A road maintenance operator runs its own fleet and pays for its own repairs. It mows embankments too steep for a driver, and its crews then trim round marker posts with hand-held machines, beside traffic. It needs a remote-controlled tracked slope mower with hybrid drive and an electric side mower that trims round the posts in the same pass.

The machine works whole days in wet grass, dust and heat, over stones and hidden stumps, and is hosed down afterwards. It travels on a small trailer and is lifted by sling where there is no ramp. The side mower must spare the posts. Crews change wearing parts at the depot, so these should be standard parts where possible. This is a premium product: downtime and repairs matter more than purchase price. About 150 are needed a year.

| Need | Target or limit |
|---|---|
| Slope, in any direction | 50° |
| Main cutting width | at least 1.0 m |
| Cutting height, set by remote control | at least 60 to 160 mm |
| Speed on the level | at least 7 km/h |
| Lasting speed up 50°, all cutters working | at least 1.5 km/h |
| Trailer bed, side mower fitted | 2.7 x 1.8 m |
| Mass, ready to work | at most 800 kg |
| Electrical system, as in the rest of the fleet | 48 V |
| Main blades at rest after a stop command | within 5 s |
| Side mower's reach beyond the track | at least 75 mm |
| Grass left standing at a post | at most 60 mm wide |
| Force on a post | at most 250 N |
| Downward pull by hand on the side mower | 400 N |
| Blades | changed with hand tools |

**Design reasoning**

**What 50 degrees asks for**

I carry 688 kg through the sums. On 50° each track must pull 688 x 9.81 x sin 50° / 2 = 2.6 kN. Real banks have steeper patches, so drives and frames are sized for 55°. Stability matters as much as power, so the main machine's heavy units stand between the tracks.

**Where the deck goes**

A deck ahead of narrow tracks would cut grass before it is flattened. But deck, rotors and belts weigh about 145 kg. Placed 1.1 m forward, they shift the centre of gravity by 230 mm, and at the highest cut the machine would tip nose down at about 38°. So the deck hangs between the tracks, which stand 1,350 mm apart on centres and 1,500 mm over all. The price is that the tracks run on uncut grass, which the next pass must overlap.

**Two rotors and a belt**

One large rotor would sweep 1,120 mm of the machine's length, and its blade tips would pass about 110 mm from the flaps that stop stones. Two of 575 mm, staggered by 210 mm, cut the same width in 785 mm. Their centres lie 584 mm apart, so they clear each other by 9 mm without being timed. Each carries four swinging blades, which fold back from a stone.

Electric rotors would need about 10 kW more from the generator, over 200 A at 48 V. Instead, a 17.7 kW vertical-shaft petrol engine turns them through a clutch and one B-section belt. The clutch's 20 Nm brake becomes 24 Nm at the rotors: 0.31 kg m² x 314 rad/s / 24 Nm = 4.1 s to stop.

**Lifting the engine with the deck**

With the engine on the chassis, the belt would have to follow 135 mm of lift. So engine, generator, control box and fuel ride on the deck, and about 300 kg is lifted. Four separate actuators would need synchronising. Four bell cranks, joined by a tube and two tie bars, need only one.

The deck asks for up to 300 x 9.81 x 0.2 = 589 Nm. At the highest cut this is still 553 Nm, while the actuator's lever shrinks to 175 mm, so it needs 3.2 kN of its 6 kN. Its self-locking screw holds the height. The tube twists under the right side's load, which hangs about 2.4 mm low.

**Tracks and their drives**

Each sprocket has a pitch radius of 137.5 mm, so 50° takes 355 Nm, or about 385 Nm with rolling drag. The bought gearmotor gives 9.5 x 45 x 0.94 = 400 Nm continuously and 600 Nm at peak. With drag, a patch of 55° takes just over 400 Nm and draws on the peak. Its spring-applied brake holds 20 x 45 = 900 Nm. At the peak, the 12 x 8 key presses on the C45 hub with 196 MPa.

Six wheels a side run on sealed 6204 bearings. Their polyamide discs straddle the track's guide horns. Backing up 50° pulls the front wheel with about 5.1 kN. The recoil spring is preloaded to 4.9 kN, so it gives by half a millimetre of its 12 mm. Backing the screw off frees the track.

**Sharing 48 volts**

The generator gives 125 A. Both track inverters and the side mower can draw more than that, so four batteries cover ten seconds before the controller slows the tracks. After the side mower's 40 A, 85 A x 48 V x 0.8 leaves 3.3 kW. With rolling drag, that climbs 50° at about 2.1 km/h. The generator then takes about 7 kW from the engine, and the rotors keep some 10 kW.

Downhill, two brake resistors on the deck absorb 2.7 kW each for a minute. The stop circuit has two channels. Either one lets the spring brakes of the tracks and side mower close without the microcontroller.

**Round the posts**

A rigid arm would break posts. This one swings on an upright pin against two springs, which hold it out with 34 Nm. A rubber-tyred guard wheel rolls round the post, and a free-running dish carries the cutter over the ground. The head floats upward by 25° and tilts by hand.

The springs hold the arm's weight only across 11°. On steeper banks the stop pin moves to a second hole and locks the arm out, and then it no longer yields to a post.

Against a trunk, the tracks' grip can push with 5 kN. That puts about 130 MPa on the swing bushes, or an estimated 174 if a stump catches the dish; they may bear 250. The same stump brings the plate behind the head close to its yield strength. There is no overload release; the longer arm needs one, or a section that bears the stump.

**Making 150 a year**

No piece justifies a press tool or a mould. Chassis, cranks and track frames are laser-cut S355 and tube, welded in fixtures. Covers and hoods are laser-cut and bent sheet, with open corners that need no forming die. Spindles and hinge pins are turned from C45; rotor and generator pulleys and spindle housings are turned from cast iron. Bores that must line up are finished after welding. Engine, clutch, generator, gearmotors, tracks, actuator, inverters, bearings and belts are bought.

**Building and repairing it**

The deck is built first, with its rotors, and takes the power unit as one assembly. Chassis, cranks, track frames and drives form the second assembly, which comes down over it. Four hanger pins join the two. Then the motor cables are plugged in, hanging in loops that follow the lift. The tracks are laid on, and the side mower is bolted to the front beam.

Each main blade hangs on one bolt and bush. The cutter belt is reached through hatches. The generator's belt comes past the clutch once the cutter belt, the clutch's lead and a bolted tongue are off. The side mower's belt is changed with the arm's cover lifted and the lid at its rear end off.

**Check against the brief**

- Slope: torque isn't yet shown to meet 50°, with about 385 of 400 Nm on an estimated rolling drag, which must be measured; the brakes hold it. By estimate the machine tips at 61° across the slope. Nose down it tips at 59° at a 75 mm cut, but at 55° at the highest, so steep descents need a low cut; the longer arm lowers both angles, which must be recalculated. When its tilt sensor finds the nose 40° down, the controller must slow the tracks and lower the deck to 75 mm, which isn't in the model yet; hard braking there is to be tested. Grip must reach tan 50° = 1.19, which depends on the lugs biting; grip and the engine's oil supply are to be tested. On wet banks that steep, a winch anchored at the top must secure the machine. It can't ride along: above 688 x 400 / 385 = 715 kg, 50° takes more than the 400 Nm. The winch's pull, up to 688 x sin 50° = 527 kg, would overload the front eye bolts sideways; a stronger eye must be added.
- Cutting width: met, 1,120 mm.
- Cutting height: met except on steep descents, 50 to 185 mm, less 2.4 mm on the right. With the nose 40° or more down, the controller is to allow at most 75 mm: a miss to be put to the buyer.
- Level speed: met, 8.5 km/h.
- Climbing speed: about 2.1 km/h by calculation; to be tested in heavy grass.
- Trailer bed: about 2.44 x 1.60 m with the arm at its longest and widest, but about 2.64 x 1.63 m with the longer arm and further-out head; to be checked, as only 60 mm of length remain.
- Mass: met, an estimated 688 kg, without the arm's actuator and added length. With them it must stay under the 715 kg that the drives can take up 50°.
- Electrical system: met for the drives, 48 V; starter, clutch and controls run on 12 V, which the buyer must still agree to.
- Blade stop: 4.1 s calculated; to be tested, as little margin remains. On a fully stretched belt the idler spring still pulls with 200 + 10.9 x 39 = 625 N, and the belt grips the clutch with about 21 Nm, just above the brake's 20 Nm. With 490 N it would slip at under 17 Nm, and the stop would take about 4.9 s. If only channel B opens, the blade brake stays off; that run-down must be worked out.
- Reach beyond the track: met only over the guard wheel, 98 mm as set and 86 mm at the worst tilt. The blade itself falls short, with about 71 and 50 mm. The head must sit 30 mm further out (50 + 30 = 80 mm) on a stronger plate, and the arm must be about 200 mm longer. On today's length, a 100 mm post that barely clears the track would then meet about 34 Nm / 0.07 m = 490 N.
- Grass at a post: met, 35 mm with the head level. The tyre is 21 mm thick round a ring that lies 14 mm outside the blade's tips and 53 mm above them. Fully tilted and raised, the head leans by 27.6° and leaves 21 + 14 x cos 27.6° + 53 x sin 27.6° = 58 mm. That is why its float stops at 25°: at 30° it would leave 61 mm. Grass beyond the post waits for a pass on that side; whether that will do is an open question to the buyer.
- Force on a post: 34 Nm / 0.66 m = 52 N at a graze, and an estimated 190 N when the post barely clears the track; to be tested. Missed while the arm is locked out, and when it hangs downhill: across 50° its weight adds 34 x sin 50° / sin 11° = 136 Nm. Instead of the lock, an actuator must set springs that pull both ways to the slope; its force is to be worked out.
- Hand pull of 400 N: just under 50 MPa on the swing bushes, with the head's weight, and more with the longer arm; the whole arm is to be proof-loaded.
- Blades: met, with 18 mm spanners, and a 13 mm socket on the side mower.
- Standard wearing parts: belts and bearings are; the blades, their bushes and the dish's skid ring aren't, and stock ones must be sought.
- Sling: the rear eyes carry up to 320 of 750 kg; the front ones' load must still be worked out.
- Whole days, heat, dust, hosing: not shown. At full load the two 10-litre cans last an estimated 2.5 hours, so full ones must be kept at hand; cooling, the vented control box and thrown stones are to be tested.
- Price: not costed.

The model that follows doesn't yet have the longer and slope-set arm with its overload release or stronger section, the further-out head with its stronger plate, or the stronger front eye. They must be in it and tested before release, and so must the descent control and the winch be tested with the machine.

design.py (build123d, millimetres) builds the pieces and their assembly, and ends with product, the parts list, where each made piece names the folder of its shop programs. Its other words: bodies: what moves as one, the first standing still; joins: how the copies of a body hold; joints: a tree, each at 0 in the pose drawn; stops: copies that meet at the end of a range; loops: pins that close a linkage; couples: gears, screws, belts and cables; springs: their two ends; cables: drawn only; order: each copy with the way it comes from, and how far; show: about six seconds of the product at work; yearly: how many are made in a year; spec: the ratings, loads, sizes and flows of such a product; drives: what moves each axis; tools: tool points with their payload. Part 1 of 5:

FILE: design.py
"""Remote-controlled tracked slope mower with hybrid drive and an electric side mower.

The engine end faces -y. The origin lies on the ground, midway between the four end wheels.
"""

from collections import defaultdict
from functools import cache
from math import acos, atan2, copysign, cos, degrees, hypot, pi, radians, sin, tan

from build123d import *


# Tracks: rubber, 150 x 72 x 46
track_x, track_w, track_links = 675, 150, 46
carcass_t, tread_t, cord_h = 18, 20, 12.5
window_w, window_l, horn_h, groove_stagger = 22, 38, 22, 15
wheel_y, wheel_r, roller_r = 562, 125, 90
first_roller_y, roller_pitch, rollers = -280, 203, 4
sprocket_y, sprocket_z, sprocket_t, sprocket_teeth, tooth_h = 425, 430, 15, 12, 20
sprocket_pcd, sprocket_bolts, sprocket_pilot, sprocket_window_pcd = 86, 6, 60, 178
wheel_z = wheel_r + carcass_t + tread_t
roller_z = wheel_z - wheel_r + roller_r
roller_ys = [first_roller_y + k * roller_pitch for k in range(rollers)]
track_wheels = [(sprocket_y, sprocket_z, wheel_r), (-wheel_y, wheel_z, wheel_r), (wheel_y, wheel_z, wheel_r)]

# Wheel sets and track frames
bearing_6204, bearing_6306, bearing_6012, bearing_3204 = (20, 47, 14), (30, 72, 19), (60, 95, 18), (20, 47, 20.6)  # bore, outside, width
seat_fit, journal_fit, hub_play = 0.02, 0.01, 0.03  # N7 seats, k6 journals, g6 under hubs
float_fit, float_play = 0.01, 0.3  # the second bearing of each pair floats in an H7 seat, clear of its shoulder
housing_d, housing_l, axle_l, disc_t, disc_gap = 60, 64, 116, 33, 3
wheel_hub_d, wheel_flange_d, wheel_flange_t, disc_grip, hub_knurl = 70, 80, 3, 0.08, 1.6
disc_face = disc_gap + disc_t
frame_gap, inner_t, outer_t = 41, 8, 6
frame_front, frame_rear, frame_low, frame_top, tower_y = -560, 612, 78, 215, -195
slide_size, slide_front, slide_rear, guide_l, guide_t, guide_play = (40, 80), -607, -415, 150, 8, 0.5
keeper_ys, keeper_d = (-540, -455), 20
keeper_z = wheel_z + slide_size[1] / 2 + guide_play + keeper_d / 2
push_t, tension_z, thrust_y, thrust_t, recoil, spring_seat_t, thin_nut_h = 20, 245, tower_y, 20, 12, 6, 8
slack_off = 65  # the screw lets the front wheel back so far: 128 of track, to lift its horns over the discs
recoil_spring = (25, 50, 90)  # bore, outside, fitted length: 4.9 kN, the pull of both runs when it backs up a 50 degree slope
frame_x = track_x - frame_gap / 2 - inner_t

# Chassis
tube, tube_wall, tube_r = 50, 4, 8
chassis_z, rail_x, front_beam_y, rear_beam_y = 350, 455, -655, 280
rail_out, chassis_top = rail_x + tube / 2, chassis_z + tube / 2
plate_t, flange_t, cap_t, gusset_t, eye_x = 10, 12, 8, 8, 447
beam_sleeve_d = 16
flange_holes = [(-25, -47), (25, -47), (-55, 47), (-18, 47)]  # the upper pair lies ahead of the sprocket's teeth
cap_holes = [(-13, 0), (13, 0)]
outrigger_y, outrigger_w, outrigger_top, outrigger_slope, outrigger_depth = -20, 300, 425, 30, 44
outrigger_t, outrigger_bend, tower_cap_t = 6, 14, 10
outrigger_corner = outrigger_bend + outrigger_t
outrigger_bolts = [(y, 50) for y in (-114, -38, 38, 114)]
wall_t = 8
outrigger_x = rail_out + wall_t + flange_t + outrigger_corner * sin(radians(outrigger_slope))

# Gearmotors, measured outward from the motor's flange
gear_x, gear_ratio, foot_h, foot_mid, foot_holes = 272, 45, 110, 170, [(u, v) for u in (-57, 57) for v in (-40, 40)]
output_d, output_shoulder, output_end, output_key = 40, 328, 408, (12, 8, 63)
shield_l, stator_l, brake_l, motor_d = 22, 80, 53, 150
motor_eye, cable_eye, glands, gland_r, gland_lean = (105, 55), (-25, 18), (-20, -43), 90, -10

# Lift: cutting height 50 to 185
cut_height, cut_low, cut_high = 75, 50, 185
front_pivot_y, rear_pivot_y, crank_x, crank_t = -570, -20, 410, 10
lift_arm, arm_drop, tie_arm, push_arm = 200, 42, 175, 225
pin_d, pin_play, bush_d, boss_d, boss_l, side_play = 20, 0.05, 23, 36, 40, 1
axle_lead = 2
actuator_foot, actuator_pin_d, clevis_w, barrel_l, rod_l = (278, 490), 12, 30, 245, 215
arm_reach = (lift_arm ** 2 - arm_drop ** 2) ** 0.5
shim_pack = (20.2, 28, 3)  # one on each side of a hanger; its rings change sides to take up 3 either way between deck and cranks
hanger_x = crank_x - side_play - shim_pack[2] - plate_t

# Deck
deck_z, deck_t, deck_w, deck_l, skirt_h = cut_height + 125, 4, 1156, 1120, 145
hood_t, hood_back, hood_nose, hood_lip, hood_screw_y = 3, 510, 715, 24, 530
hood_screw_xs = [120 * (k - 3.5) for k in range(8)]
rear_hood_t, brace_y, brace_xs = 5, 590, (-230, -180, 180, 230)  # the rear hood is stepped on, and its weight offsets the side mower's
slip = 1  # play between coated, bent pieces that go over each other; shims fill it where the walls are too stiff for their screws to close it
hood_w = deck_w + 2 * slip
cheek_t, cheek_bolts = 6, [(hood_screw_y, -40), (hood_screw_y, -110)]
flap_w, flap_pitch, flaps, flap_t, flap_l, flap_rod_d, flap_rod = 99, 100, 11, 3, 105, 16, (672, -20)
rib_t, rib_h, front_rib_y, rear_rib_y, side_rib_x, side_rib_y = 10, 55, -348, 224, 545, -505
carrier_bolt_xs, rib_bolt_h = (-130, 0, 130), 38
cover_t, cover_h, cover_front, cover_x, cover_seam, cover_screw_h, cover_rail_t = 2, 97, -460, 380, 110, 15, 6
cover_front_xs, cover_rear_xs = (-310, -100, 70, 150, 310), (-340, -220, 220, 340)
hatch_at, hatch_size, hatch_lap = (280, -85), (176, 280), (13, 22)
hatch_holes = [(x, y) for x in (-60, 60) for y in (-130, 130)]
resistor_size, resistor_at, resistor_screw_y = (60, 265, 30), (540, -20), 123  # under the outriggers

# Rotors: two of 575, staggered, cut 1120
cut_width, rotor_d, rotor_stagger = 1120, 575, 105
rotors = [(s * (cut_width - rotor_d) / 2, -s * rotor_stagger) for s in (-1, 1)]
spindle_top, spindle_housing_l, spindle_housing_d, spindle_flange_t, spindle_pcd = 40, 105, 90, 12, 118
spindle_end, spindle_key, spacer_l, cup_floor, hub_pcd, hub_pilot = 37, (8, 7, 20), 13, 15, 76, 50
blade_pivot_r, blades, blade_w, blade_t, blade_crank, blade_bush_d = 170, 4, 60, 5, 16, 24
blade_spigot_d, blade_spigot_l = 18, 9
belt_b, spa, spz = (14, 3.5, 11), (11, 2.75, 10), (8.5, 2, 8)  # ISO 4184 belts: pitch width, height above the pitch line, height
groove_angle, clutch_pitch, rotor_pitch, generator_pitch, trimmer_pitch = 34, 150, 180, 100, 80
cutter_belt_h, idler, idler_d, idler_arm, idler_eye, idler_tail, idler_h, idler_range = 62.5, (-65, -17), 170, 130, 175, 60, 24, (-14, 8)
idler_angle, idler_anchor_x, idler_boss_z = -57, 70, 6
idler_post_at = (idler[0] - idler_arm * cos(radians(idler_angle)), idler[1] - idler_arm * sin(radians(idler_angle)))
stop_pin_d, stop_pin_l, lug_t, lug_reach, hook_hole = 20, 46, 6, 30, 12

# Engine, generator and what their carrier holds
clutch_lead, clutch_lead_hole = (-100, -58), 20
engine_y, engine_z, engine_pcd, box_y, generator_pcd = -190, deck_z + 165, 254, 115, 140
generator_belt_l, generator_slide = 907, 18  # the generator slides so far each way: forward to lay the belt on, and back to take it up
generator_y = engine_y + (generator_belt_l - pi * generator_pitch) / 2
carrier_t, carrier_w, carrier_side = 5, 360, 66
tongue_t, tongue_z, tongue_bolts, draw_lug_y, draw_z = 5, -50, (28, 52), 103, 10
lid_size, lid_z, lid_holes = (210, 92), -58, [(x, z) for x in (-96, 96) for z in (-30, 30)]
pto_d, pto_key, pto_shoulder, generator_hub_l, clutch_l = 25.4, 6.35, 9, 26, 80  # 1 inch shaft, 1/4 inch key
cylinder_z, exhaust_x, exhaust_y, exhaust_z, exhaust_bolts = 140, 55, -195, 125, 25
silencer_y, silencer_z, silencer_d, silencer_l, jacket_gap, jacket_t = -232, 18, 90, 270, 9, 1
tail_x, tail_drop, tail_rise, tail_l = 188, 20, 30, 54  # the tailpipe blows forward and up, over lift shaft and front beam
shroud_z, cleaner_z, cleaner_d, guard_z, fuel_filter_at = 218, 278, 124, 310, (-242, -152, 165)
heat_t, heat_y, heat_mid, heat_wing, heat_angle, heat_low, heat_high = 1.5, -320, 214, 183, 40, 23, 260
heat_screws, perforation_d, perforation_pitch = [(58, 87), (58, 122)], 7, 16
can_size, can_x, can_y, tray_z, tray_h, tray_t, tray_screws = (165, 345, 275), 271.5, 66, -50, 105, 3, (-130, 0, 130)
cock_h, cock_screw_z, cock_port = 60, 20, (28, 16)  # the ports' reach and height
dipstick = ((-108, 66, 84), (-180, 62, 268))

# Control box, measured from y = box_y, over the generator
buffer_h, buffers = 20, [(x, y) for x in (-120, 120) for y in (-99, 98)]
stand_t, stand_w, stand_h, stand_front, stand_rear = 3, 293, 115, -120, 114.5
box_t, box_w, box_h, box_front, box_rear = 1.5, 297, 305, -190, 117
box_side_h = 243
box_screws, hood_notch = [(y, 74) for y in (-103, 101)], (120, 42, 108)  # the notch's middle, width and height
inverter_h, inverter_size, inverter_y, inverter_holes = 58, (68, 160, 46), 12, [(u, v) for u in (-41, 41) for v in (-60, 60)]
socket_z, socket_l, sockets = 23, 22, {"sensor": (33, 26), "motor": (0, 30), "outlet": (-33, 26)}  # each one's height above the inverter's middle, and diameter
socket_depth, latch_z, latch_h = 14, 10, 0.5
fan_size, fan_x, fan_holes = (80, 38), 98, [(u, v) for u in (-35.75, 35.75) for v in (-35.75, 35.75)]
cell_size, cell_y, starter_size, starter_at = (65, 151, 94), -40, (150, 70, 130), (51, 74)
clamp_t, clamp_lip, battery_play = 2, 16, 0.3
clamp_bolts = [(s * (2 * cell_size[0] + 3 + battery_play), y) for s in (1, -1) for y in (-80, -25)]
strap_bolt_x = starter_size[0] / 2 + 3 + battery_play
board_size, board_at, board_holes, standoff_h = (140, 90, 1.6), (71, -52), [(x, y) for x in (-65, 65) for y in (-40, 40)] + [(0, 21), (0, -32)], 10
header_h = 12
board_plugs = {"supply": (-52, 33), "stop": (-33, 33), "radio": (-9, 33), "clutch": (10, 33), "contactor": (24.5, 33), "engine": (46, 33), "drives": (-44, -33), "precharge": (18, -33), "receiver": (44, -33)}
grommet_hole, entry_hole, clinch_hole = 32, 50, 8.7
wall_grommets, wall_bores, post_h = [(-108, 274), (108, 274)], [(-6, 0, 7), (6, 0, 7)], 7
vent_hole, vents = 40, [(s * 56, z) for s in (1, -1) for z in (145, 272)]  # 8 cm2 low and 8 high; charging at 57 V needs 3.2 (EN 62485-2)
main_d, battery_d, outlet_d = 11, 8, 13  # over the insulation: 35 mm2, 16 mm2, and 2 x 6 mm2 with four signal cores
resistor_d, resistor_lead_pitch = 5, 7  # single cores of 6 mm2, side by side between engine carrier and rear beam
entry_at, entry_bores = (-64, 82), {"generator": (8, 9, main_d), "minus": (-9, 9, battery_d), "plus": (8, -9, main_d), "drives": (-9, -9, 5)}  # x, y and diameter of each cable
receiver_at, unit_screw_y, contactor_at, contactor_screw_y = (-31, -55), 50, (-118, 76), 28
contactor_size, stud_x, stud_boot, precharge_size = (46, 42, 66), 11, (16, 14), (16, 36, 56)
seal_size, seal_gap, small_fuse_screw_y = (15, 6), 4, 20
fuses_at, fuse_screw_y, stop_at, key_at, aerial_at = {"Battery fuse": (-112, -55), "Fuse holder": (-77, -55)}, 40, (-75, 65), (90, 70), (40, -92)

# Side mower
swing_at, swing_range, stop_r, stop_angle = (-340, -800), 35, 50, 165
lock_angle = stop_angle + 35  # moved to this hole, the stop pin locks the arm out, for banks without posts
mount_t, under_t, mount_bolt_xs, lever_t, lever_z, lever_eye, fork_z = 6, 8, (-58, 58, 140, 290), 8, 350, 84, 17
post_size, post_y, post_low, float_z, float_range, height_screw_z = (80, 40), -865, 158, 290, 25, 182  # behind the motor
return_spring, beam_span = (4.5, 44, 11), 228  # wire, outside, the hooks' radius; the fitted length of the one along the beam
tilt_at, tilt, tilt_range, clamp_r, clamp_angle = (-340, -925, 205), 8, (-10, 4), 112, -4
horn_eye, mast_t, mast_h, mast_eye = (-208, 72), 5, 124, (-13, 85)
guard_at, arm_yaw, trimmer_motor_y, arm_eye_y = (-265, -475, -92), -36, 365, 130
base_z, base_t, arm_top, arm_t, arm_w, arm_nose, arm_rear, arm_step = 119, 5, 182, 2, 164, -92, 430, (255, 150)
arm_screws, trimmer_motor_pcd, cover_shift = [(290, 164), (350, 164)], 110, (-17, 20)  # the cover slides forward to lay the belt on, and back to tension it
cover_brace_screws, belt_lid_screws = [(-31, 280), (31, 280)], [(-58, 421), (58, 421)]
trimmer_top, trimmer_l, trimmer_d, trimmer_pcd, trimmer_end, trimmer_key, trimmer_belt_h = 132, 144, 68, 92, 36, (6, 6, 22), 23
trimmer_cut, trimmer_blade_t, trimmer_bolts, trimmer_pilot = 400, 4, [(0, -28), (0, 28)], (32, 6)
guard_r, guard_t, guard_seat, guard_pcd, hoop, tyre_r = 205, 2, -6, 124, 20, 21
rim_pcd, rim_screws, rim_rib, tyre_sipes, tab_screw_r = 300, 5, 8, 90, 246
dish_r, dish_flat_r, dish_rise, dish_t, dish_hole, dish_pcd, stub_l, skid_t = 185, 70, 16, 4, 40, 66, 34, 7  # its wall
sector_z, sector_t, sector_r, band_r, band_t, sector_span, sector_tabs = 42, 2, 232, 258, 3, (-24, 104), 5
bracket_t, bracket_w, bracket_l, bracket_bolts, handle_at, handle_d = 3, 136, 110, [(x, y) for x in (-46, 46) for y in (-36, 36)], (-88, 98), 25
steady_x, steady_low, steady_high = 20, 66, 92  # a knob, a screw and two bolts steady the cutter's housing in the bracket
skirt_t, skirt_screw_z = 4, 35

# ISO metric fasteners: pitch, across flats, bolt head, nut, locknut, button head across and high
metric = {4: (0.7, 7, 2.8, 3.2, 5, 7.6, 2.2), 5: (0.8, 8, 3.5, 4.7, 6, 9.5, 2.75), 6: (1, 10, 4, 5.2, 7, 10.5, 3.3), 8: (1.25, 13, 5.3, 6.8, 9.2, 14, 4.4),
          10: (1.5, 16, 6.4, 8.4, 11.4, 17.5, 5.5), 12: (1.75, 18, 7.5, 10.8, 14.4, 0, 0), 16: (2, 24, 10, 14.8, 19.6, 0, 0)}
clear = {3: 3.2, 4: 4.5, 5: 5.5, 6: 6.6, 8: 9, 10: 11, 12: 13.5, 16: 17.5}
core = {8: 6.8, 10: 8.5, 12: 10.2}
weld_nuts = {8: (14, 6.5, 10.5, 0.9), 10: (17, 8, 12.5, 1.15), 12: (19, 10, 14.8, 1.25)}  # DIN 929: across flats, height, hole in the plate, pilot


# ---------------------------------------------------------------- Sketches and features that many pieces share

def polar(r, angle):
    return (r * cos(radians(angle)), r * sin(radians(angle)))


def ring_of(pcd, count, start=0):
    return [polar(pcd / 2, start + 360 * k / count) for k in range(count)]


def outline(*corners):
    """A face through corners (x, y); a third number rounds the corner, or chamfers it if negative."""
    points = [Vector(c[0], c[1]) for c in corners]
    ends, edges = [], []
    for k, (p, corner) in enumerate(zip(points, corners)):
        back, on = (points[k - 1] - p).normalized(), (points[(k + 1) % len(points)] - p).normalized()
        r = corner[2] if len(corner) > 2 else 0
        half = acos(max(-1, min(1, back.dot(on)))) / 2
        reach = r / tan(half) if r > 0 else -r
        ends.append((p + back * reach, p + (back + on).normalized() * (r / sin(half) - r) if r > 0 else None, p + on * reach))
    for k, (a, middle, b) in enumerate(ends):
        if (a - ends[k - 1][2]).length > 1e-6:
            edges.append(Edge.make_line(ends[k - 1][2], a))
        if (b - a).length > 1e-6:
            edges.append(Edge.make_line(a, b) if middle is None else Edge.make_three_point_arc(a, middle, b))
    face = Face(Wire(edges))
    return face if face.normal_at().Z > 0 else Face(Wire([e.reversed() for e in edges[::-1]]))


def section(*corners):
    """Half the section of a round piece, as (radius, z)."""
    return Plane.XZ * outline(*corners)


def strip(t, r, *path):
    """The section of a bent sheet that lies to the left of the path, with inside radius r."""
    points = [Vector(*p) for p in path]
    ways = [(b - a).normalized() for a, b in zip(points, points[1:])]
    near, far = [], []
    for k, p in enumerate(points):
        a, b = ways[max(k - 1, 0)], ways[min(k, len(ways) - 1)]
        turn = a.cross(b).Z
        q = p + Vector(-a.Y - b.Y, a.X + b.X) * (t / (1 + a.dot(b)))
        radii = (0, 0) if abs(turn) < 1e-9 else (r + t, r) if turn > 0 else (r, r + t)
        near.append((p.X, p.Y, radii[0]))
        far.append((q.X, q.Y, radii[1]))
    return outline(*near, *far[::-1])


def flange(a, b, t, r, leg, angle=90, plane=Plane.XY):
    """Folds a flange from the edge a-b of a sheet that lies on the plane, to the left of that edge; up if the angle is positive."""
    along = Vector(*b) - Vector(*a)
    out = Vector(along.Y, -along.X).normalized()
    k = (r + t * (angle > 0)) * tan(radians(abs(angle)) / 2)
    tip = polar(k + leg, angle)
    across = plane.location * Plane(Vector(*a), out, out.cross(Vector(0, 0, 1))).location
    extrude(across * strip(t, r, (-1, 0), (k, 0), (k + tip[0], tip[1])), along.length, dir=plane.x_dir * along.X + plane.y_dir * along.Y)


def wrap_edges(wheels, offset=0):
    """Arcs and straights anticlockwise round wheels (x, y, radius); a negative radius lies outside the loop."""
    normals = [atan2(b[1] - a[1], b[0] - a[0]) - acos((a[2] - b[2]) / hypot(b[0] - a[0], b[1] - a[1])) for a, b in zip(wheels, wheels[1:] + wheels[:1])]
    on = lambda w, n: Vector(w[0] + (w[2] + offset) * cos(n), w[1] + (w[2] + offset) * sin(n))
    edges = []
    for k, w in enumerate(wheels):
        turn = (normals[k] - normals[k - 1]) % copysign(2 * pi, w[2])
        edges.append(Edge.make_three_point_arc(on(w, normals[k - 1]), on(w, normals[k - 1] + turn / 2), on(w, normals[k])))
        edges.append(Edge.make_line(on(w, normals[k]), on(wheels[(k + 1) % len(wheels)], normals[k])))
    return edges


def wrap(*wheels, offset=0):
    return Face(Wire(wrap_edges(list(wheels), offset)))


def holes(d, *points):
    with Locations(*points):
        Circle(d / 2, mode=Mode.SUBTRACT)


def arc_slot(r, start, end, w):
    SlotArc(Edge.make_three_point_arc(*(polar(r, a) for a in (start, (start + end) / 2, end))), w, mode=Mode.SUBTRACT)


def discs(d, points):
    return [Face(Wire.make_circle(d / 2, Plane(Vector(*p)))) for p in points]


def drill(plane, d, depth, *points):
    """Holes from the plane inward, against its normal."""
    extrude([plane * f for f in discs(d, points or [(0, 0)])], -depth, mode=Mode.SUBTRACT)


def boss(plane, d, height, *points):
    extrude([plane * f for f in discs(d, points or [(0, 0)])], height)


def blind_thread(plane, d, depth):
    """A tapped hole, its core drilled three pitches deeper."""
    r, end = core[d] / 2, depth + 3 * metric[d][0]
    profile = section((0, 0), (d / 2, 0), (d / 2, -depth), (r, -depth), (r, -end), (0, -end - r / tan(radians(59))))
    revolve(plane * profile, Axis(plane.origin, plane.z_dir), mode=Mode.SUBTRACT)


def both_ends(length, plane=Plane.XY):
    return [Plane(plane.origin + plane.z_dir * (s * length / 2), z_dir=plane.z_dir * s) for s in (1, -1)]


def keyseat(shaft_d, key, z):
    """DIN 6885 seat, P9, on the +x side of a shaft."""
    w, h, length = key
    with BuildSketch(Plane.YZ.offset(shaft_d / 2 - key_depth[h])) as seat:
        with Locations((0, z)):
            SlotOverall(length, w - key_grip, rotation=90)
    extrude(seat.sketch, h, mode=Mode.SUBTRACT)


key_depth, key_grip = {6: 3.5, 6.35: 3.6, 7: 4, 8: 5}, 0.02


def keyway_reach(bore, h):
    return bore / 2 + h - key_depth[h] + 0.3


def keyway(bore, w, h):
    """DIN 6885 way through a hub, on its +x side."""
    extrude(outline((0, -w / 2), (keyway_reach(bore, h), -w / 2), (keyway_reach(bore, h), w / 2), (0, w / 2)), 200, both=True, mode=Mode.SUBTRACT)


def box_section(w, h):
    with BuildSketch() as sketch:
        RectangleRounded(w, h, tube_r)
        RectangleRounded(w - 2 * tube_wall, h - 2 * tube_wall, tube_r - tube_wall, mode=Mode.SUBTRACT)
    return sketch.sketch


def rounded(w, h, r, x=0, y=0):
    return outline((x - w / 2, y - h / 2, r), (x + w / 2, y - h / 2, r), (x + w / 2, y + h / 2, r), (x - w / 2, y + h / 2, r))


def vee(belt, pitch, z):
    """The corners of a pulley's groove, from below upward."""
    width, above, height = belt
    slope, floor = tan(radians(groove_angle / 2)), height - above + 4
    rim, root = width / 2 + above * slope, width / 2 - floor * slope
    return [(pitch / 2 + above, z - rim), (pitch / 2 - floor, z - root), (pitch / 2 - floor, z + root), (pitch / 2 + above, z + rim)]


def v_belt(belt, wheels):
    width, above, height = belt
    slope = tan(radians(groove_angle / 2))
    back, belly = width / 2 + above * slope, width / 2 - (height - above) * slope
    profile = outline((above, -back), (above, back), (above - height, belly), (above - height, -belly))
    with BuildPart() as part:
        for edge in wrap_edges(wheels):
            face = Plane(edge @ 0, (edge % 0).cross(Vector(0, 0, 1)), edge % 0) * profile
            if edge.geom_type == GeomType.LINE:
                extrude(face, edge.length, dir=edge % 0)
            else:
                revolve(face, Axis(edge.arc_center, (edge @ 0 - edge.arc_center).cross(edge % 0)), degrees(edge.length / edge.radius))
    return part.part


def sleeve(bore, outside, length, lead=0, stock=0):
    with BuildPart() as part:
        revolve(section((bore / 2, 0, -lead - stock), (outside / 2, 0, -lead), (outside / 2, length, -lead), (bore / 2, length, -lead - stock)), Axis.Z)
    return part.part


e_clips = {12: (9, 18.5, 1.1), 20: (12, 23, 1.3)}  # DIN 6799, by the pin's size: groove, outside, thickness
pin_washer = (17, 30, 3)


def clip_seat(d, grip):
    """How far from a pin's head its groove begins."""
    return grip + 0.3 + pin_washer[2] * (d == pin_d)


def headed_pin(d, grip):
    """A pin with its head above z = 0; beyond the grip the large ones take a washer, and all a clip."""
    r, (groove, _, clip_t), start = (d - pin_play) / 2, e_clips[d], -clip_seat(d, grip)
    tip, end = 8 if d == pin_d else r, start - clip_t - 0.05
    step = [(r, -grip - 0.2, -1), (tip, -grip - 0.2)] * (d == pin_d)
    with BuildPart() as part:
        revolve(section((0, 4), (d / 2 + 4, 4, -0.8), (d / 2 + 4, 0), (r, 0), *step, (tip, start), (groove / 2, start), (groove / 2, end), (tip, end), (tip, end - 2.8, -0.8), (0, end - 2.8)), Axis.Z)
    return part.part


def journals(bearing, span, end, collar_d, stock):
    """The section of a shaft between two bearings that lie span apart outside; the stock is ground off."""
    tight, loose, collar, tip = (bearing[0] + journal_fit) / 2 + stock, (bearing[0] - hub_play) / 2 + stock, span / 2 - bearing[2], span / 2 + end
    half = [(collar_d / 2, collar, -0.5), (tight, collar), (tight, span / 2 - 1), (loose, span / 2), (loose, tip, -1), (0, tip)]
    return section(*[(c[0], -c[1], *c[2:]) for c in half[::-1]], *half)


def seat_r(bearing):
    return (bearing[1] - seat_fit) / 2


def floating_seat(bearing):
    """Its radius and its depth."""
    return (bearing[1] + float_fit) / 2, bearing[2] + float_play


def keyed_shaft(bearing, span, end, key, collar_d, thread, stock):
    """Such a shaft with a key and a tapped hole at each end."""
    tip = span / 2 + end
    with BuildPart() as part:
        revolve(journals(bearing, span, end, collar_d, stock), Axis.Z)
        for s in (1, -1):
            keyseat(bearing[0], key, s * (tip - 3 - key[2] / 2))
        for plane in both_ends(2 * tip):
            blind_thread(plane, thread, 2 * thread + 2)
    return part.part


# ---------------------------------------------------------------- Standard parts

def hexagon(across):
    return outline(*ring_of(across / cos(radians(30)), 6))


@cache
def make_bolt(d, length):
    with BuildPart() as part:
        extrude(hexagon(metric[round(d / 2) * 2][1]), metric[round(d / 2) * 2][2])
        boss(Plane.XY, d, -length)
    return part.part


@cache
def make_screw(d, length):
    across, high = metric[d][5:]
    with BuildPart() as part:
        revolve(section((0, -length), (d / 2, -length), (d / 2, 0), (across / 2, 0), (across / 2, 0.3 * high), (0.34 * across, 0.78 * high), (0.22 * across, high), (0, high)), Axis.Z)
        extrude(Plane.XY.offset(high) * hexagon(0.6 * d), -0.6 * high, mode=Mode.SUBTRACT)
    return part.part


@cache
def make_board_screw():
    with BuildPart() as part:
        revolve(section((0, -6), (1.5, -6), (1.5, 0), (2.8, 0), (2.8, 2.4, -1.2), (0, 2.4)), Axis.Z)
    return part.part


@cache
def make_nut(d, locking=False):
    across, _, high, over_insert = metric[d][1:5]
    with BuildPart() as part:
        extrude(hexagon(across), high)
        if locking:
            boss(Plane.XY.offset(high), 0.9 * across, over_insert - high)
        drill(Plane.XY.offset(over_insert), d, over_insert)
    return part.part


@cache
def make_thin_nut():
    with BuildPart() as part:
        extrude(hexagon(metric[16][1]), thin_nut_h)
        drill(Plane.XY.offset(thin_nut_h), 16, thin_nut_h)
    return part.part


@cache
def make_weld_nut(d):
    across, high, hole, pilot = weld_nuts[d]
    with BuildPart() as part:
        extrude(hexagon(across), high)
        boss(Plane.XY, hole - 0.2, -pilot)
        drill(Plane.XY.offset(high), d, high + pilot)
    return part.part


washers = {"Washer 6": (6.4, 18, 1.6), "Washer 8": (9, 28, 3), "Washer 10": (10.5, 30, 2.5), "Washer 12": (13, 35, 5)}
washer_kinds = {"Washer 6": "DIN 9021", "Washer 8": "DIN 440", "Washer 10": "DIN 9021", "Washer 12": "DIN 6340, hardened,"}


@cache
def make_washer(name):
    return sleeve(*washers[name])


@cache
def make_bush(length):
    return sleeve(pin_d + pin_play, bush_d + 0.04, length, 0.5)


@cache
def make_standoff():
    return sleeve(3, 4.2, standoff_h)


@cache
def make_ring(bearing, outer):
    bore, outside, width = bearing
    depth = (outside - bore) / 2
    r, seat = bore / 2 + 0.33 * depth + 0.05 * outer, (outside if outer else bore) / 2
    race = [(r, 0), (r, 0.25 * width), (r + 0.3 * depth, 0.35 * width), (r + 0.3 * depth, 0.65 * width), (r, 0.75 * width), (r, width)]
    with BuildPart() as part:
        revolve(section(*race, (seat, width, -0.6), (seat, 0, -0.6)), Axis.Z)
    return part.part


circlip = (57, 2, 5.8)  # DIN 471 for 60: groove, thickness, width


@cache
def make_circlip():
    groove, t, width = circlip
    with BuildPart() as part:
        with BuildSketch():
            Circle(groove / 2 + width)
            with Locations((groove / 2 + width, 0)):
                RectangleRounded(1.4 * width, 4 * width, 0.5 * width)
            Circle(groove / 2, mode=Mode.SUBTRACT)
            Rectangle(groove, 0.7 * width, align=(Align.MIN, Align.CENTER), mode=Mode.SUBTRACT)
        extrude(amount=t)
    return part.part


@cache
def make_clip(d):
    groove, outside, t = e_clips[d]
    with BuildPart() as part:
        with BuildSketch():
            Circle(outside / 2)
            Circle(groove / 2, mode=Mode.SUBTRACT)
            Rectangle(outside, 0.85 * groove, align=(Align.MIN, Align.CENTER), mode=Mode.SUBTRACT)
        extrude(amount=t)
    return part.part


@cache
def make_pin_washer():
    return sleeve(*pin_washer)


@cache
def make_stud(d, length):
    with BuildPart() as part:
        revolve(section((0, 0), (d / 2, 0), (d / 2, length, -0.6), (0, length)), Axis.Z)
    return part.part


@cache
def make_clinch_nut():
    with BuildPart() as part:
        revolve(section((3, -0.9), (clinch_hole / 2, -0.9), (clinch_hole / 2, 0), (5.5, 0), (5.5, 4), (3, 4)), Axis.Z)
    return part.part


@cache
def make_key(key):
    """DIN 6885 A, lying along z with its floor on x = 0."""
    with BuildPart() as part:
        with BuildSketch(Plane.YZ):
            SlotOverall(key[2], key[0], rotation=90)
        extrude(amount=key[1])
    return part.part


@cache
def make_eye_bolt(d, shank):
    eye, wire = {8: (20, 8), 12: (30, 12)}[d]
    with BuildPart() as part:
        revolve(section((0, -shank), (d / 2, -shank), (d / 2, 0), (eye / 2, 0), (eye / 2, wire / 3), (wire / 4, wire * 0.8), (0, wire * 0.8)), Axis.Z)
        with Locations((0, 0, eye / 2 + wire + 0.5)):
            Torus((eye + wire) / 2, wire / 2, rotation=(0, 90, 0))
    return part.part


@cache
def make_hooked_spring(wire, outer, coils, span, plate):
    """An extension spring along z with long hooks, hooked in holes at z = 0 and z = span in plates that lie across its x axis."""
    r = (outer - wire) / 2
    seat = (hook_hole - wire) / 2 - (r - (r ** 2 - plate ** 2 / 4) ** 0.5) - 0.2
    start = seat + 3 * r
    pitch = (span - 2 * start) / coils
    crests = [c for k in range(coils) for c in ((r + 0.1 * wire, start + k * pitch), (outer / 2, start + (k + 0.3) * pitch), (outer / 2, start + (k + 0.7) * pitch))]
    with BuildPart() as part:
        revolve(section((r - wire / 2, start), *crests, (r + 0.1 * wire, span - start), (r - wire / 2, span - start)), Axis.Z)
        for end, way in ((0, 1), (span, -1)):
            on = lambda angle: Vector(r * cos(radians(angle)), 0, end + way * (seat + r - r * sin(radians(angle))))
            root = Vector(r, 0, end + way * (start + pitch / 2))
            hook = Wire([Edge.make_line(root, on(0)), Edge.make_three_point_arc(on(0), on(110), on(220))])
            sweep(Plane(root) * discs(0.96 * wire, [(0, 0)])[0], hook)
    return part.part


@cache
def make_swivel_spring(coils, span, plate):
    """The same with coned ends, which hold small loose hooks."""
    wire, outer, r = return_spring
    seat = (hook_hole - wire) / 2 - (r - (r ** 2 - plate ** 2 / 4) ** 0.5) - 0.4
    neck, start, mean = seat + 2 * r + 5, seat + 2 * r + 19, (outer - wire) / 2
    pitch = (span - 2 * start) / coils
    crests = [c for k in range(coils) for c in ((mean, start + k * pitch), (outer / 2, start + (k + 0.3) * pitch), (outer / 2, start + (k + 0.7) * pitch))]
    with BuildPart() as part:
        revolve(section((0, neck), (9, neck), *crests, (mean, span - start), (9, span - neck), (0, span - neck),
                        (0, span - neck - wire), (mean - wire / 2, span - start - wire), (mean - wire / 2, start + wire), (0, neck + wire)), Axis.Z)
        for end, way in ((0, 1), (span, -1)):
            on = lambda angle: Vector(r * sin(radians(angle)), 0, end + way * (seat + r + r * cos(radians(angle))))
            hook = Edge.make_three_point_arc(on(-20), on(120), on(260))
            sweep(Plane(hook @ 0, z_dir=hook % 0) * discs(0.96 * wire, [(0, 0)])[0], hook)
            boss(Plane(on(0), z_dir=(0, 0, way)), 0.8 * wire, 7)
    return part.part


# ---------------------------------------------------------------- Tracks, wheels and track frames

def track_stations(shift=0):
    """For each link a place on the track's inner face: x along the track, y inward."""
    edges = wrap_edges(track_wheels, cord_h)
    total, found = sum(e.length for e in edges), []
    for link in range(track_links):
        s, k = (link * total / track_links + shift) % total, 0
        while s > edges[k].length:
            s, k = s - edges[k].length, k + 1
        point, way = edges[k] @ (s / edges[k].length), edges[k] % (s / edges[k].length)
        found.append(Plane.YZ.location * Plane(point, way, (0, 0, 1)).location * Pos(0, cord_h))
    return found


@cache
def make_track():
    half_pitch = sum(e.length for e in wrap_edges(track_wheels, cord_h)) / track_links / 2
    groove = outline((-7, -carcass_t), (-13, -carcass_t - tread_t - 1), (13, -carcass_t - tread_t - 1), (7, -carcass_t))
    horn = outline((-15, -4), (15, -4), (7, horn_h), (-7, horn_h))
    with BuildPart() as part:
        extrude(Plane.YZ * wrap(*track_wheels, offset=carcass_t + tread_t), track_w / 2, both=True)
        chamfer([e for f in part.faces().filter_by(Plane.YZ) for e in f.edges()], 9)
        extrude(Plane.YZ * wrap(*track_wheels), track_w, both=True, mode=Mode.SUBTRACT)
        for s in (1, -1):
            extrude([p * groove for p in track_stations(s * groove_stagger)], track_w, dir=(s, 0, 0), mode=Mode.SUBTRACT)
        extrude([p * rounded(window_l, 50, 0, y=-15) for p in track_stations()], window_w / 2, both=True, mode=Mode.SUBTRACT)
        for s in (1, -1):
            extrude([p * Pos(0, 0, s * 12) * horn for p in track_stations(half_pitch)], 18, dir=(s, 0, 0))
    return part.part


@cache
def make_sprocket():
    tooth = outline((wheel_r - 6, -17), (wheel_r + tooth_h, -6, 4), (wheel_r + tooth_h, 6, 4), (wheel_r - 6, 17))
    with BuildPart() as part:
        with BuildSketch():
            Circle(wheel_r)
            with PolarLocations(0, sprocket_teeth):
                add(tooth)
            holes(sprocket_pilot + 0.3, (0, 0))
            holes(40, *ring_of(sprocket_window_pcd, sprocket_bolts, 30))
            holes(24, *ring_of(sprocket_window_pcd + 10, sprocket_bolts))
            holes(clear[10], *ring_of(sprocket_pcd, sprocket_bolts, 30))
        extrude(amount=sprocket_t)
    return part.part


@cache
def make_sprocket_hub():
    """The sprocket sits on z = 0."""
    r, back = output_d / 2, gear_x + output_shoulder - track_x + sprocket_t / 2
    with BuildPart() as part:
        revolve(section((r, back, -1), (32, back, -1), (32, -12, 3), (55, -12, -1), (55, 0, -1), (sprocket_pilot / 2, 0), (sprocket_pilot / 2, sprocket_t, -1), (r, sprocket_t, -0.5)), Axis.Z)
        drill(Plane.XY, 10, 12, *ring_of(sprocket_pcd, sprocket_bolts, 30))
        keyway(output_d, *output_key[:2])
    return part.part


@cache
def make_hub_plate():
    with BuildPart() as part:
        with BuildSketch():
            Circle(sprocket_pilot / 2 - 1)
            holes(clear[12], (0, 0))
        extrude(amount=plate_t)
    return part.part


@cache
def make_wheel_hub():
    """Its boss bears on the bearing's inner ring at z = 0. Its coarse knurl is pressed into the disc, which the track's horns push against its flange."""
    r, rim, under, seat = wheel_hub_d / 2, wheel_flange_d / 2, disc_face - wheel_flange_t, (axle_l - housing_l) / 2 + 0.2
    with BuildPart() as part:
        revolve(section((10, 0, -0.5), (14, 0), (14, disc_gap), (r, disc_gap, -1), (r, under), (rim, under), (rim, disc_face, -0.5), (20, disc_face, -1), (20, seat), (10, seat)), Axis.Z)
    return part.part


def wheel_disc(r):
    """Drawn as it sits on its hub. The horns' 86 Nm on a 55 degree bank put 8 MPa on its bore."""
    bore, recess, under = (wheel_hub_d - disc_grip) / 2, wheel_flange_d / 2 + 0.5, disc_face - wheel_flange_t
    with BuildPart() as part:
        revolve(section((bore, disc_gap, -0.5), (r, disc_gap, 3), (r, disc_face - 4, 5), (recess + 5, disc_face), (recess, disc_face), (recess, under), (bore, under, -0.5)), Axis.Z)
    return part.part


@cache
def make_end_wheel_disc():
    return wheel_disc(wheel_r)


@cache
def make_roller_disc():
    return wheel_disc(roller_r)


@cache
def make_wheel_axle(stock=0):
    with BuildPart() as part:
        revolve(journals(bearing_6204, housing_l, (axle_l - housing_l) / 2, 26, stock), Axis.Z)
        for plane in both_ends(axle_l):
            blind_thread(plane, 10, 22)
    return part.part


@cache
def make_wheel_housing(stock=0):
    """The bearing seats keep some stock until it is welded in; the upper one floats."""
    half = lambda seat, depth: [(20.5, housing_l / 2 - depth), (seat - stock, housing_l / 2 - depth), (seat - stock, housing_l / 2, -0.8 - stock), (housing_d / 2, housing_l / 2, -1)]
    with BuildPart() as part:
        revolve(section(*[(c[0], -c[1], *c[2:]) for c in half(seat_r(bearing_6204), bearing_6204[2])[::-1]], *half(*floating_seat(bearing_6204))), Axis.Z)
    return part.part


def frame_plate(t, tower, keeper_hole, bolts=()):
    """A side of the track frame, in the track's y and z; its front end is forked round the front wheel's housing."""
    fork = housing_d / 2 + 2
    throat = slack_off + fork - wheel_y
    with BuildPart() as part:
        with BuildSketch():
            add(outline((frame_front, 104, 6), (-400, 104, 20), (-350, frame_low, 20), (frame_rear, frame_low, 30), (frame_rear, frame_top, 30), *tower, (tower_y, frame_top, 10),
                        (-428, frame_top, 6), (-438, keeper_z + 12, 8), (frame_front, keeper_z + 12, 10),
                        (frame_front, wheel_z + fork, 4), (throat, wheel_z + fork, 28), (throat, wheel_z - fork, 28), (frame_front, wheel_z - fork, 4)))
            holes(keeper_hole, *[(y, keeper_z) for y in keeper_ys])
            holes(housing_d + 0.4, (wheel_y, wheel_z), *[(y, roller_z) for y in roller_ys])
            if bolts:
                holes(weld_nuts[12][2], *bolts)
        extrude(amount=t)
    return part.part


tower_top = [(268, 440), (tower_y, 318)]


@cache
def make_track_inner_plate():
    return frame_plate(inner_t, [(332, frame_top, 20), (332, 420, 15), (262, 462, 20), (tower_y, 345, 10)], 8, [(rear_beam_y + y, chassis_z + z) for y, z in flange_holes])


@cache
def make_track_outer_plate():
    return frame_plate(outer_t, [(226, frame_top, 20), *[(*c, 12) for c in tower_top]], clear[8])


def flat_bar(w, length, t):
    with BuildPart() as part:
        extrude(rounded(w, length, 0), t)
    return part.part


@cache
def make_tower_cap():
    return flat_bar(frame_gap, 410, tower_cap_t)


@cache
def make_slide_guide():
    return flat_bar(frame_gap, guide_l, guide_t)


@cache
def make_slide_keeper():
    return sleeve(clear[8], keeper_d, frame_gap)


@cache
def make_thrust_block():
    with BuildPart() as part:
        with BuildSketch():
            Rectangle(frame_gap, 56)
            holes(16, (0, 0))
        extrude(amount=thrust_t)
    return part.part


@cache
def make_tension_slide():
    """The front wheel's axis is its x axis."""
    with BuildPart() as part:
        extrude(Plane.XZ.offset(-wheel_y - slide_front) * box_section(*slide_size), slide_front - slide_rear)
        drill(Plane.YZ.offset(slide_size[0]), housing_d + 0.2, 2 * slide_size[0])
    return part.part


@cache
def make_push_plate():
    eye, w = tension_z - wheel_z, slide_size[0] / 2 - 1
    with BuildPart() as part:
        with BuildSketch():
            add(outline((-w, -38, 5), (w, -38, 5), (w, 64, 5), (28, 73, 5), (28, eye + 28, 20), (-28, eye + 28, 20), (-28, 73, 5), (-w, 64, 5)))
            holes(clear[16], (0, eye))
        extrude(amount=push_t)
    return part.part


@cache
def make_recoil_spring():
    """A die spring of flat wire, its ends closed and ground."""
    bore, outside, length = recoil_spring
    r, wire, coils = (bore + outside) / 4, 9.5, 7
    with BuildPart() as part:
        sweep(Plane.XZ * rounded((outside - bore) / 2, wire, 0, x=r), Wire([Edge.make_helix(length / coils, length, r)]), is_frenet=True)
        extrude(rounded(2 * outside, 2 * outside, 0), length, mode=Mode.INTERSECT)
    return part.part


@cache
def make_spring_seat():
    """The spring sits on z = 0. The stem guides it, and stops the slide before the coils close."""
    bore, outside, length = recoil_spring
    r, stem = clear[16] / 2, bore / 2 - 0.5
    with BuildPart() as part:
        revolve(section((r, -spring_seat_t, -0.5), (outside / 2 - 1, -spring_seat_t, -1), (outside / 2 - 1, 0), (stem, 0), (stem, length - recoil, -1), (r, length - recoil, -0.5)), Axis.Z)
    return part.part


@cache
def make_outrigger():
    """A channel that slopes down along x from the side rail to the track frame. Web and sides are welded at both ends; the corners stay open."""
    t, corner, half, lean = outrigger_t, outrigger_corner, outrigger_w / 2, tan(radians(outrigger_slope))
    length = (frame_x - outrigger_x) / cos(radians(outrigger_slope))
    side = outline((0, -corner), ((outrigger_depth - corner) * lean, -outrigger_depth), (length + outrigger_depth * lean, -outrigger_depth), (length + corner * lean, -corner))
    with BuildPart() as part:
        extrude(Plane.YZ * strip(t, outrigger_bend, (half, -corner - t), (half, 0), (-half, 0), (-half, -corner - t)), length)
        extrude(Plane.XZ * outline((0, -corner), (0, -corner - 2 * t), (2 * t * lean, -corner - 2 * t)), outrigger_w, both=True, mode=Mode.SUBTRACT)
        extrude(Plane.YZ * rounded(outrigger_w - 2 * corner - 2 * t, t, 0, y=-t / 2), -outrigger_bend * lean)
        for y in (-half, half - t):
            extrude(Plane.XZ.offset(y) * side, t)
        with BuildSketch():
            with Locations((length / 2, 0)), GridLocations(0, 80, 1, 3):
                SlotOverall(110, 24)
        extrude(amount=-t, mode=Mode.SUBTRACT)
    return part.part


def outrigger_end(t, hole_d, notch):
    """An upright plate at the outrigger's inner end; y = 0 is the middle of the side rail."""
    with BuildPart() as part:
        with BuildSketch():
            add(rounded(outrigger_w + 24, 100, 10, y=34))
            holes(hole_d, *outrigger_bolts)
            if notch:
                holes(48, (rear_pivot_y - outrigger_y, 0))
        extrude(amount=t)
    return part.part


@cache
def make_outrigger_flange():
    return outrigger_end(flange_t, 12, False)


@cache
def make_outrigger_wall():
    return outrigger_end(wall_t, clear[12], True)


# ---------------------------------------------------------------- Chassis

@cache
def make_front_beam():
    top = Plane.XY.offset(tube / 2)
    with BuildPart() as part:
        extrude(Plane.YZ * box_section(tube, tube), rail_out, both=True)
        drill(top, clear[12], tube_wall, (-eye_x, 0), (eye_x, 0))
        drill(top, beam_sleeve_d, tube, *[(swing_at[0] + x, 0) for x in mount_bolt_xs])
    return part.part


@cache
def make_beam_sleeve():
    """It keeps a bolt from crushing the beam. Its welds lie in the chamfers, and are dressed flush."""
    r = beam_sleeve_d / 2
    with BuildPart() as part:
        revolve(section((5, 0), (r, 0, -2), (r, tube, -2), (5, tube)), Axis.Z)
    return part.part


@cache
def make_rear_beam():
    with BuildPart() as part:
        extrude(Plane.YZ * box_section(tube, tube), frame_x - flange_t, both=True)
        drill(Plane.XY.offset(tube_wall - tube / 2), 6, tube_wall)  # drain
    return part.part


@cache
def make_side_rail():
    """Its front end is y = 0."""
    start = front_beam_y + tube / 2
    with BuildPart() as part:
        extrude(Plane.XZ * box_section(tube, tube), start - rear_beam_y + tube / 2)
        drill(Plane.YZ.offset(tube / 2), pin_d + 0.1, tube, (front_pivot_y - start, 0), (rear_pivot_y - start, 0))
    return part.part


@cache
def make_beam_cap():
    with BuildPart() as part:
        with BuildSketch():
            RectangleRounded(tube - 2, tube - 2, tube_r - 1)
            holes(10, *cap_holes)
        extrude(amount=cap_t)
    return part.part


@cache
def make_beam_flange():
    with BuildPart() as part:
        with BuildSketch():
            add(outline((-46, -67, 12), (46, -67, 12), (46, 40, 12), (10, 67, 12), (-76, 67, 12), (-76, 20, 12)))
            holes(clear[12], *flange_holes)
        extrude(amount=flange_t)
    return part.part


@cache
def make_eye_pad():
    with BuildPart() as part:
        with BuildSketch():
            Circle(17)
            holes(12, (0, 0))
        extrude(amount=flange_t)
    return part.part


@cache
def make_motor_plate():
    """The origin lies amid the gearmotor's four bolts, +x outward."""
    low = chassis_z - tube / 2 + tube_r - sprocket_z
    with BuildPart() as part:
        with BuildSketch():
            add(outline((-102, low, 5), (133, low, 5), (133, 82, 8), (-102, 82, 8)))
            holes(clear[12], *foot_holes)
            holes(12.5, motor_eye)
        extrude(amount=plate_t)
    return part.part


@cache
def make_motor_gusset():
    with BuildPart() as part:
        with BuildSketch():
            add(outline((0, 0, -8), (0, 122), (-14, 122, 5), (-150, 14, 5), (-150, 0)))
            holes(outlet_d + 7, cable_eye)
        extrude(amount=gusset_t)
    return part.part


@cache
def make_actuator_lug():
    reach = rear_beam_y + tube / 2 - actuator_foot[0]
    with BuildPart() as part:
        with BuildSketch():
            add(outline((-15, -15, 12), (reach, -34), (reach, 18), (-15, 15, 12)))
            holes(actuator_pin_d, (0, 0))
        extrude(amount=crank_t)
    return part.part


# ---------------------------------------------------------------- Gearmotor: a bought unit, z outward from the motor's flange

@cache
def make_gearbox():
    foot = Plane.XZ.offset(foot_h)
    with BuildPart() as part:
        revolve(section((0, 0), (80, 0, 2), (80, 12, 2), (56, 14, 8), (50, 66, 6), (66, 70, 2), (66, 86), (0, 86)), Axis.Z)
        extrude([Plane.XY.offset(z) * rounded(150 + lip, 176 + lip, 26) for z, lip in [(86, 8)]], 14)
        extrude(Plane.XY.offset(100) * rounded(150, 176, 22), 112)
        loft([Plane.XY.offset(212) * rounded(150, 176, 22), Plane.XY.offset(226) * rounded(116, 124, 40), Plane.XY.offset(290) * rounded(96, 96, 44)], ruled=True)
        boss(Plane.XY.offset(290), 88, output_shoulder - 298)
        for angle in (0, 90, 180):
            extrude(Plane.XZ.rotated((0, 0, angle)) * outline((30, 210), (73, 210), (73, 226, 6), (46, 288), (30, 288)), 6, both=True)
        for angle in (0, 90, 180):  # ribs from the bell to the case
            extrude(Plane.XZ.rotated((0, 0, angle)) * outline((45, 72), (67, 72), (76, 87), (45, 87)), 5, both=True)
        for s in (1, -1):  # covers over the coupling
            side = Plane((s * 57, 0, 38), (0, 1, 0), (s, 0, 0))
            extrude(side * rounded(50, 26, 12), -14)
            boss(side, 8, 3, (-17, 0), (17, 0))
        extrude(foot * rounded(164, 164, 8, y=foot_mid), -26)
        for plane, points in ((Plane.XY.offset(12), ring_of(138, 4, 45)), (Plane.XY.offset(64), ring_of(116, 4, 45)), (Plane.XY.offset(80), [(x, y) for x in (-64, 64) for y in (-77, 77)])):
            extrude([plane * Pos(*p) * hexagon(13) for p in points], 7)
        drill(foot, 12, 24, *[(v, foot_mid + u) for u, v in foot_holes])
        drill(Plane.XY.offset(output_shoulder), 48.1, output_shoulder - 200)
        drill(Plane.XY.offset(206), 136, 100)  # oil bath
        drill(Plane.XY.offset(106), 36.1, 106)
    return part.part


@cache
def make_gearbox_output():
    with BuildPart() as part:
        revolve(section((0, 160), (22, 160), (64, 162), (64, 205.8), (24, 205.8), (24, output_shoulder), (output_d / 2, output_shoulder), (output_d / 2, output_end, -1), (0, output_end)), Axis.Z)
        keyseat(output_d, output_key, (output_shoulder + output_end) / 2)
        drill(Plane.XY.offset(output_end), 12, 30)
    return part.part


@cache
def make_gearbox_input():
    with BuildPart() as part:
        revolve(section((12, 0), (18, 0), (18, 106.2), (22, 106.2), (22, 159.8), (0, 159.8), (0, 50), (12, 50)), Axis.Z)
    return part.part

@cache
def make_motor_shield():
    with BuildPart() as part:
        revolve(section((12.05, 0), (78, 0, 3), (78, shield_l, 2), (66, shield_l), (66, 8), (12.05, 8)), Axis.Z)
        extrude([Rot(0, 0, 15 * k) * Pos(76, 0, 7) * rounded(8, 9, 0) for k in range(24) if k % 6], 9, mode=Mode.SUBTRACT)
    return part.part


@cache
def make_motor_stator():
    with BuildPart() as part:
        revolve(section((45.5, 0), (motor_d / 2, 0), (motor_d / 2, stator_l), (45.5, stator_l)), Axis.Z)
    return part.part


@cache
def make_motor_rotor():
    back = -2 * shield_l - stator_l
    with BuildPart() as part:
        revolve(section((0, back - 20), (55, back - 20), (55, back - 10), (12, back - 10), (12, back + shield_l), (45, back + shield_l), (45, -shield_l), (12, -shield_l), (12, 50), (0, 50)), Axis.Z)
    return part.part


@cache
def make_motor_brake():
    """Spring-applied brake and Hall sensor under their cap; z = 0 is the motor's back."""
    with BuildPart() as part:
        revolve(section((12.5, 0), (77, 0), (77, -14), (74, -16), (74, -brake_l, 8), (30, -brake_l), (28, 3 - brake_l), (0, 3 - brake_l), (0, -20.3), (57, -20.3), (57, -9.7), (12.5, -9.7)), Axis.Z)
        boss(Plane.XY.offset(-brake_l), 11, -4, *ring_of(104, 3, 90))
        for d, z in zip((27, 14), glands):
            boss(Plane.XZ.offset(gland_r), d, -20, (0, z))
    return part.part


# ---------------------------------------------------------------- Lift

def bell_crank(top, pushed):
    """The pivot is the origin; the deck hangs on the arm along x, the tie bar on the arm along y."""
    with BuildPart() as part:
        with BuildSketch():
            add(wrap((0, 0, 29), (arm_reach, -arm_drop, 23), (82, 68, -56), (0, top, 22)))
            holes(boss_d + 0.3, (0, 0))
            holes(bush_d, (arm_reach, -arm_drop), (0, tie_arm))
            if pushed:
                holes(actuator_pin_d, (0, push_arm))
        extrude(amount=crank_t)
    return part.part


@cache
def make_front_crank():
    return bell_crank(tie_arm, False)


@cache
def make_rear_crank():
    return bell_crank(push_arm, True)


@cache
def make_crank_boss(stock=0):
    """Its seat keeps some stock until it is welded in; the lift shaft's two are then bored in line."""
    return sleeve(bush_d - 2 * stock, boss_d, boss_l, 0.5, stock)


boss_x = rail_x - tube / 2 - side_play - boss_l
lift_tube_d, lift_tube_wall = 48.3, 4  # it carries the right side in torsion, which then hangs 2.4 low


@cache
def make_lift_tube():
    return sleeve(lift_tube_d - 2 * lift_tube_wall, lift_tube_d, 2 * crank_x)


def tapped_bar(d, length, thread, lead=0):
    with BuildPart() as part:
        Cylinder(d / 2, length)
        if lead:
            chamfer(part.edges().filter_by(GeomType.CIRCLE), lead)
        for plane in both_ends(length):
            blind_thread(plane, thread, 2 * thread + 2)
    return part.part


@cache
def make_lift_axle():
    return tapped_bar(pin_d, 2 * rail_out, 10, axle_lead)


@cache
def make_tie_bar():
    span = rear_pivot_y - front_pivot_y
    with BuildPart() as part:
        with BuildSketch():
            add(wrap((0, 0, 20), (span, 0, 20)))
            holes(pin_d, (0, 0), (span, 0))
        extrude(amount=plate_t)
    return part.part


link_grip, crank_grip = crank_t + side_play + plate_t, rail_out - boss_x
hanger_grip = link_grip + 2 * shim_pack[2]


@cache
def make_link_pin():
    return headed_pin(pin_d, link_grip)


@cache
def make_hanger_pin():
    return headed_pin(pin_d, hanger_grip)


@cache
def make_shim_pack():
    return sleeve(*shim_pack)


@cache
def make_crank_pin():
    return headed_pin(pin_d, crank_grip)


@cache
def make_actuator_pin():
    return headed_pin(actuator_pin_d, clevis_w)


def clevis(length, throat):
    """A fork about the x axis, its stem along z."""
    extrude(Plane.YZ * outline((-13, -13, 12.9), (13, -13, 12.9), (13, length), (-13, length)), clevis_w / 2, both=True)
    extrude(Plane.YZ * rounded(30, 2 * throat, 0), crank_t / 2 + 0.3, both=True, mode=Mode.SUBTRACT)
    drill(Plane.YZ.offset(clevis_w), actuator_pin_d, 2 * clevis_w)


@cache
def make_actuator_body():
    with BuildPart() as part:
        clevis(62, 50)
        extrude(Plane.XY.offset(62) * wrap((0, 0, 28), (54, 0, 30)), 38)
        boss(Plane.XY.offset(100), 46, barrel_l - 100)
        boss(Plane.XY.offset(100), 56, 105, (54, 0))
        drill(Plane.XY.offset(barrel_l), 25.1, barrel_l - 64)
    return part.part


@cache
def make_actuator_rod():
    with BuildPart() as part:
        clevis(34, 28)
        boss(Plane.XY.offset(34), 25, rod_l - 34)
    return part.part


# ---------------------------------------------------------------- Deck; its top face is z = 0

@cache
def make_deck_shell():
    half = deck_w / 2
    with BuildPart() as part:
        extrude(Plane.XZ * strip(deck_t, 8, (half, -skirt_h), (half, 0), (-half, 0), (-half, -skirt_h)), deck_l / 2, both=True)
        drill(Plane.XY, spindle_housing_d + 0.5, deck_t, *rotors)
        drill(Plane.XY, clear[10], deck_t, *[(x + u, y + v) for x, y in rotors for u, v in ring_of(spindle_pcd, 4, 45)])
        drill(Plane.XY, pin_d + 0.3, deck_t, idler_post_at)
        drill(Plane.XY, stop_pin_d + 0.3, deck_t, Vector(idler_post_at) - Vector(polar(idler_tail, idler_angle)))
        drill(Plane.XY, clear[6], deck_t, *[(s * resistor_at[0], resistor_at[1] + u * resistor_screw_y) for s in (1, -1) for u in (1, -1)])
        drill(Plane.XY, clear[8], deck_t, *[(x, s * hood_screw_y) for x in hood_screw_xs for s in (1, -1)])
        drill(Plane.YZ.offset(half), clear[8], deck_w, *[(s * y, z) for y, z in cheek_bolts for s in (1, -1)])
    return part.part


@cache
def make_hanger():
    eye = chassis_z - arm_drop - deck_z
    with BuildPart() as part:
        with BuildSketch():
            add(outline((-62, 0), (62, 0), (62, rib_h + 5, 10), (17, eye + 24, 20), (-17, eye + 24, 20), (-62, rib_h + 5, 10)))
            holes(pin_d, (0, eye))
        extrude(amount=plate_t)
    return part.part


@cache
def make_cross_rib():
    with BuildPart() as part:
        with BuildSketch():
            add(outline((-hanger_x, 0, -8), (hanger_x, 0, -8), (hanger_x, rib_h), (-hanger_x, rib_h)))
            holes(10, *[(x, rib_bolt_h) for x in carrier_bolt_xs])
            holes(6, *[(x, cover_screw_h) for x in cover_rear_xs])
        extrude(amount=rib_t)
    return part.part


@cache
def make_cover_rail():
    with BuildPart() as part:
        with BuildSketch():
            add(outline((8 - cover_x, 0), (cover_x - 8, 0), (cover_x - 8, 27, 5), (8 - cover_x, 27, 5)))
            holes(6, *[(x, cover_screw_h) for x in cover_front_xs])
        extrude(amount=cover_rail_t)
    return part.part


@cache
def make_side_rib():
    with BuildPart() as part:
        extrude(outline((0, 0), (290, 0), (290, 15, 5), (60, 100, 20), (0, 100, 10)), cheek_t)
    return part.part
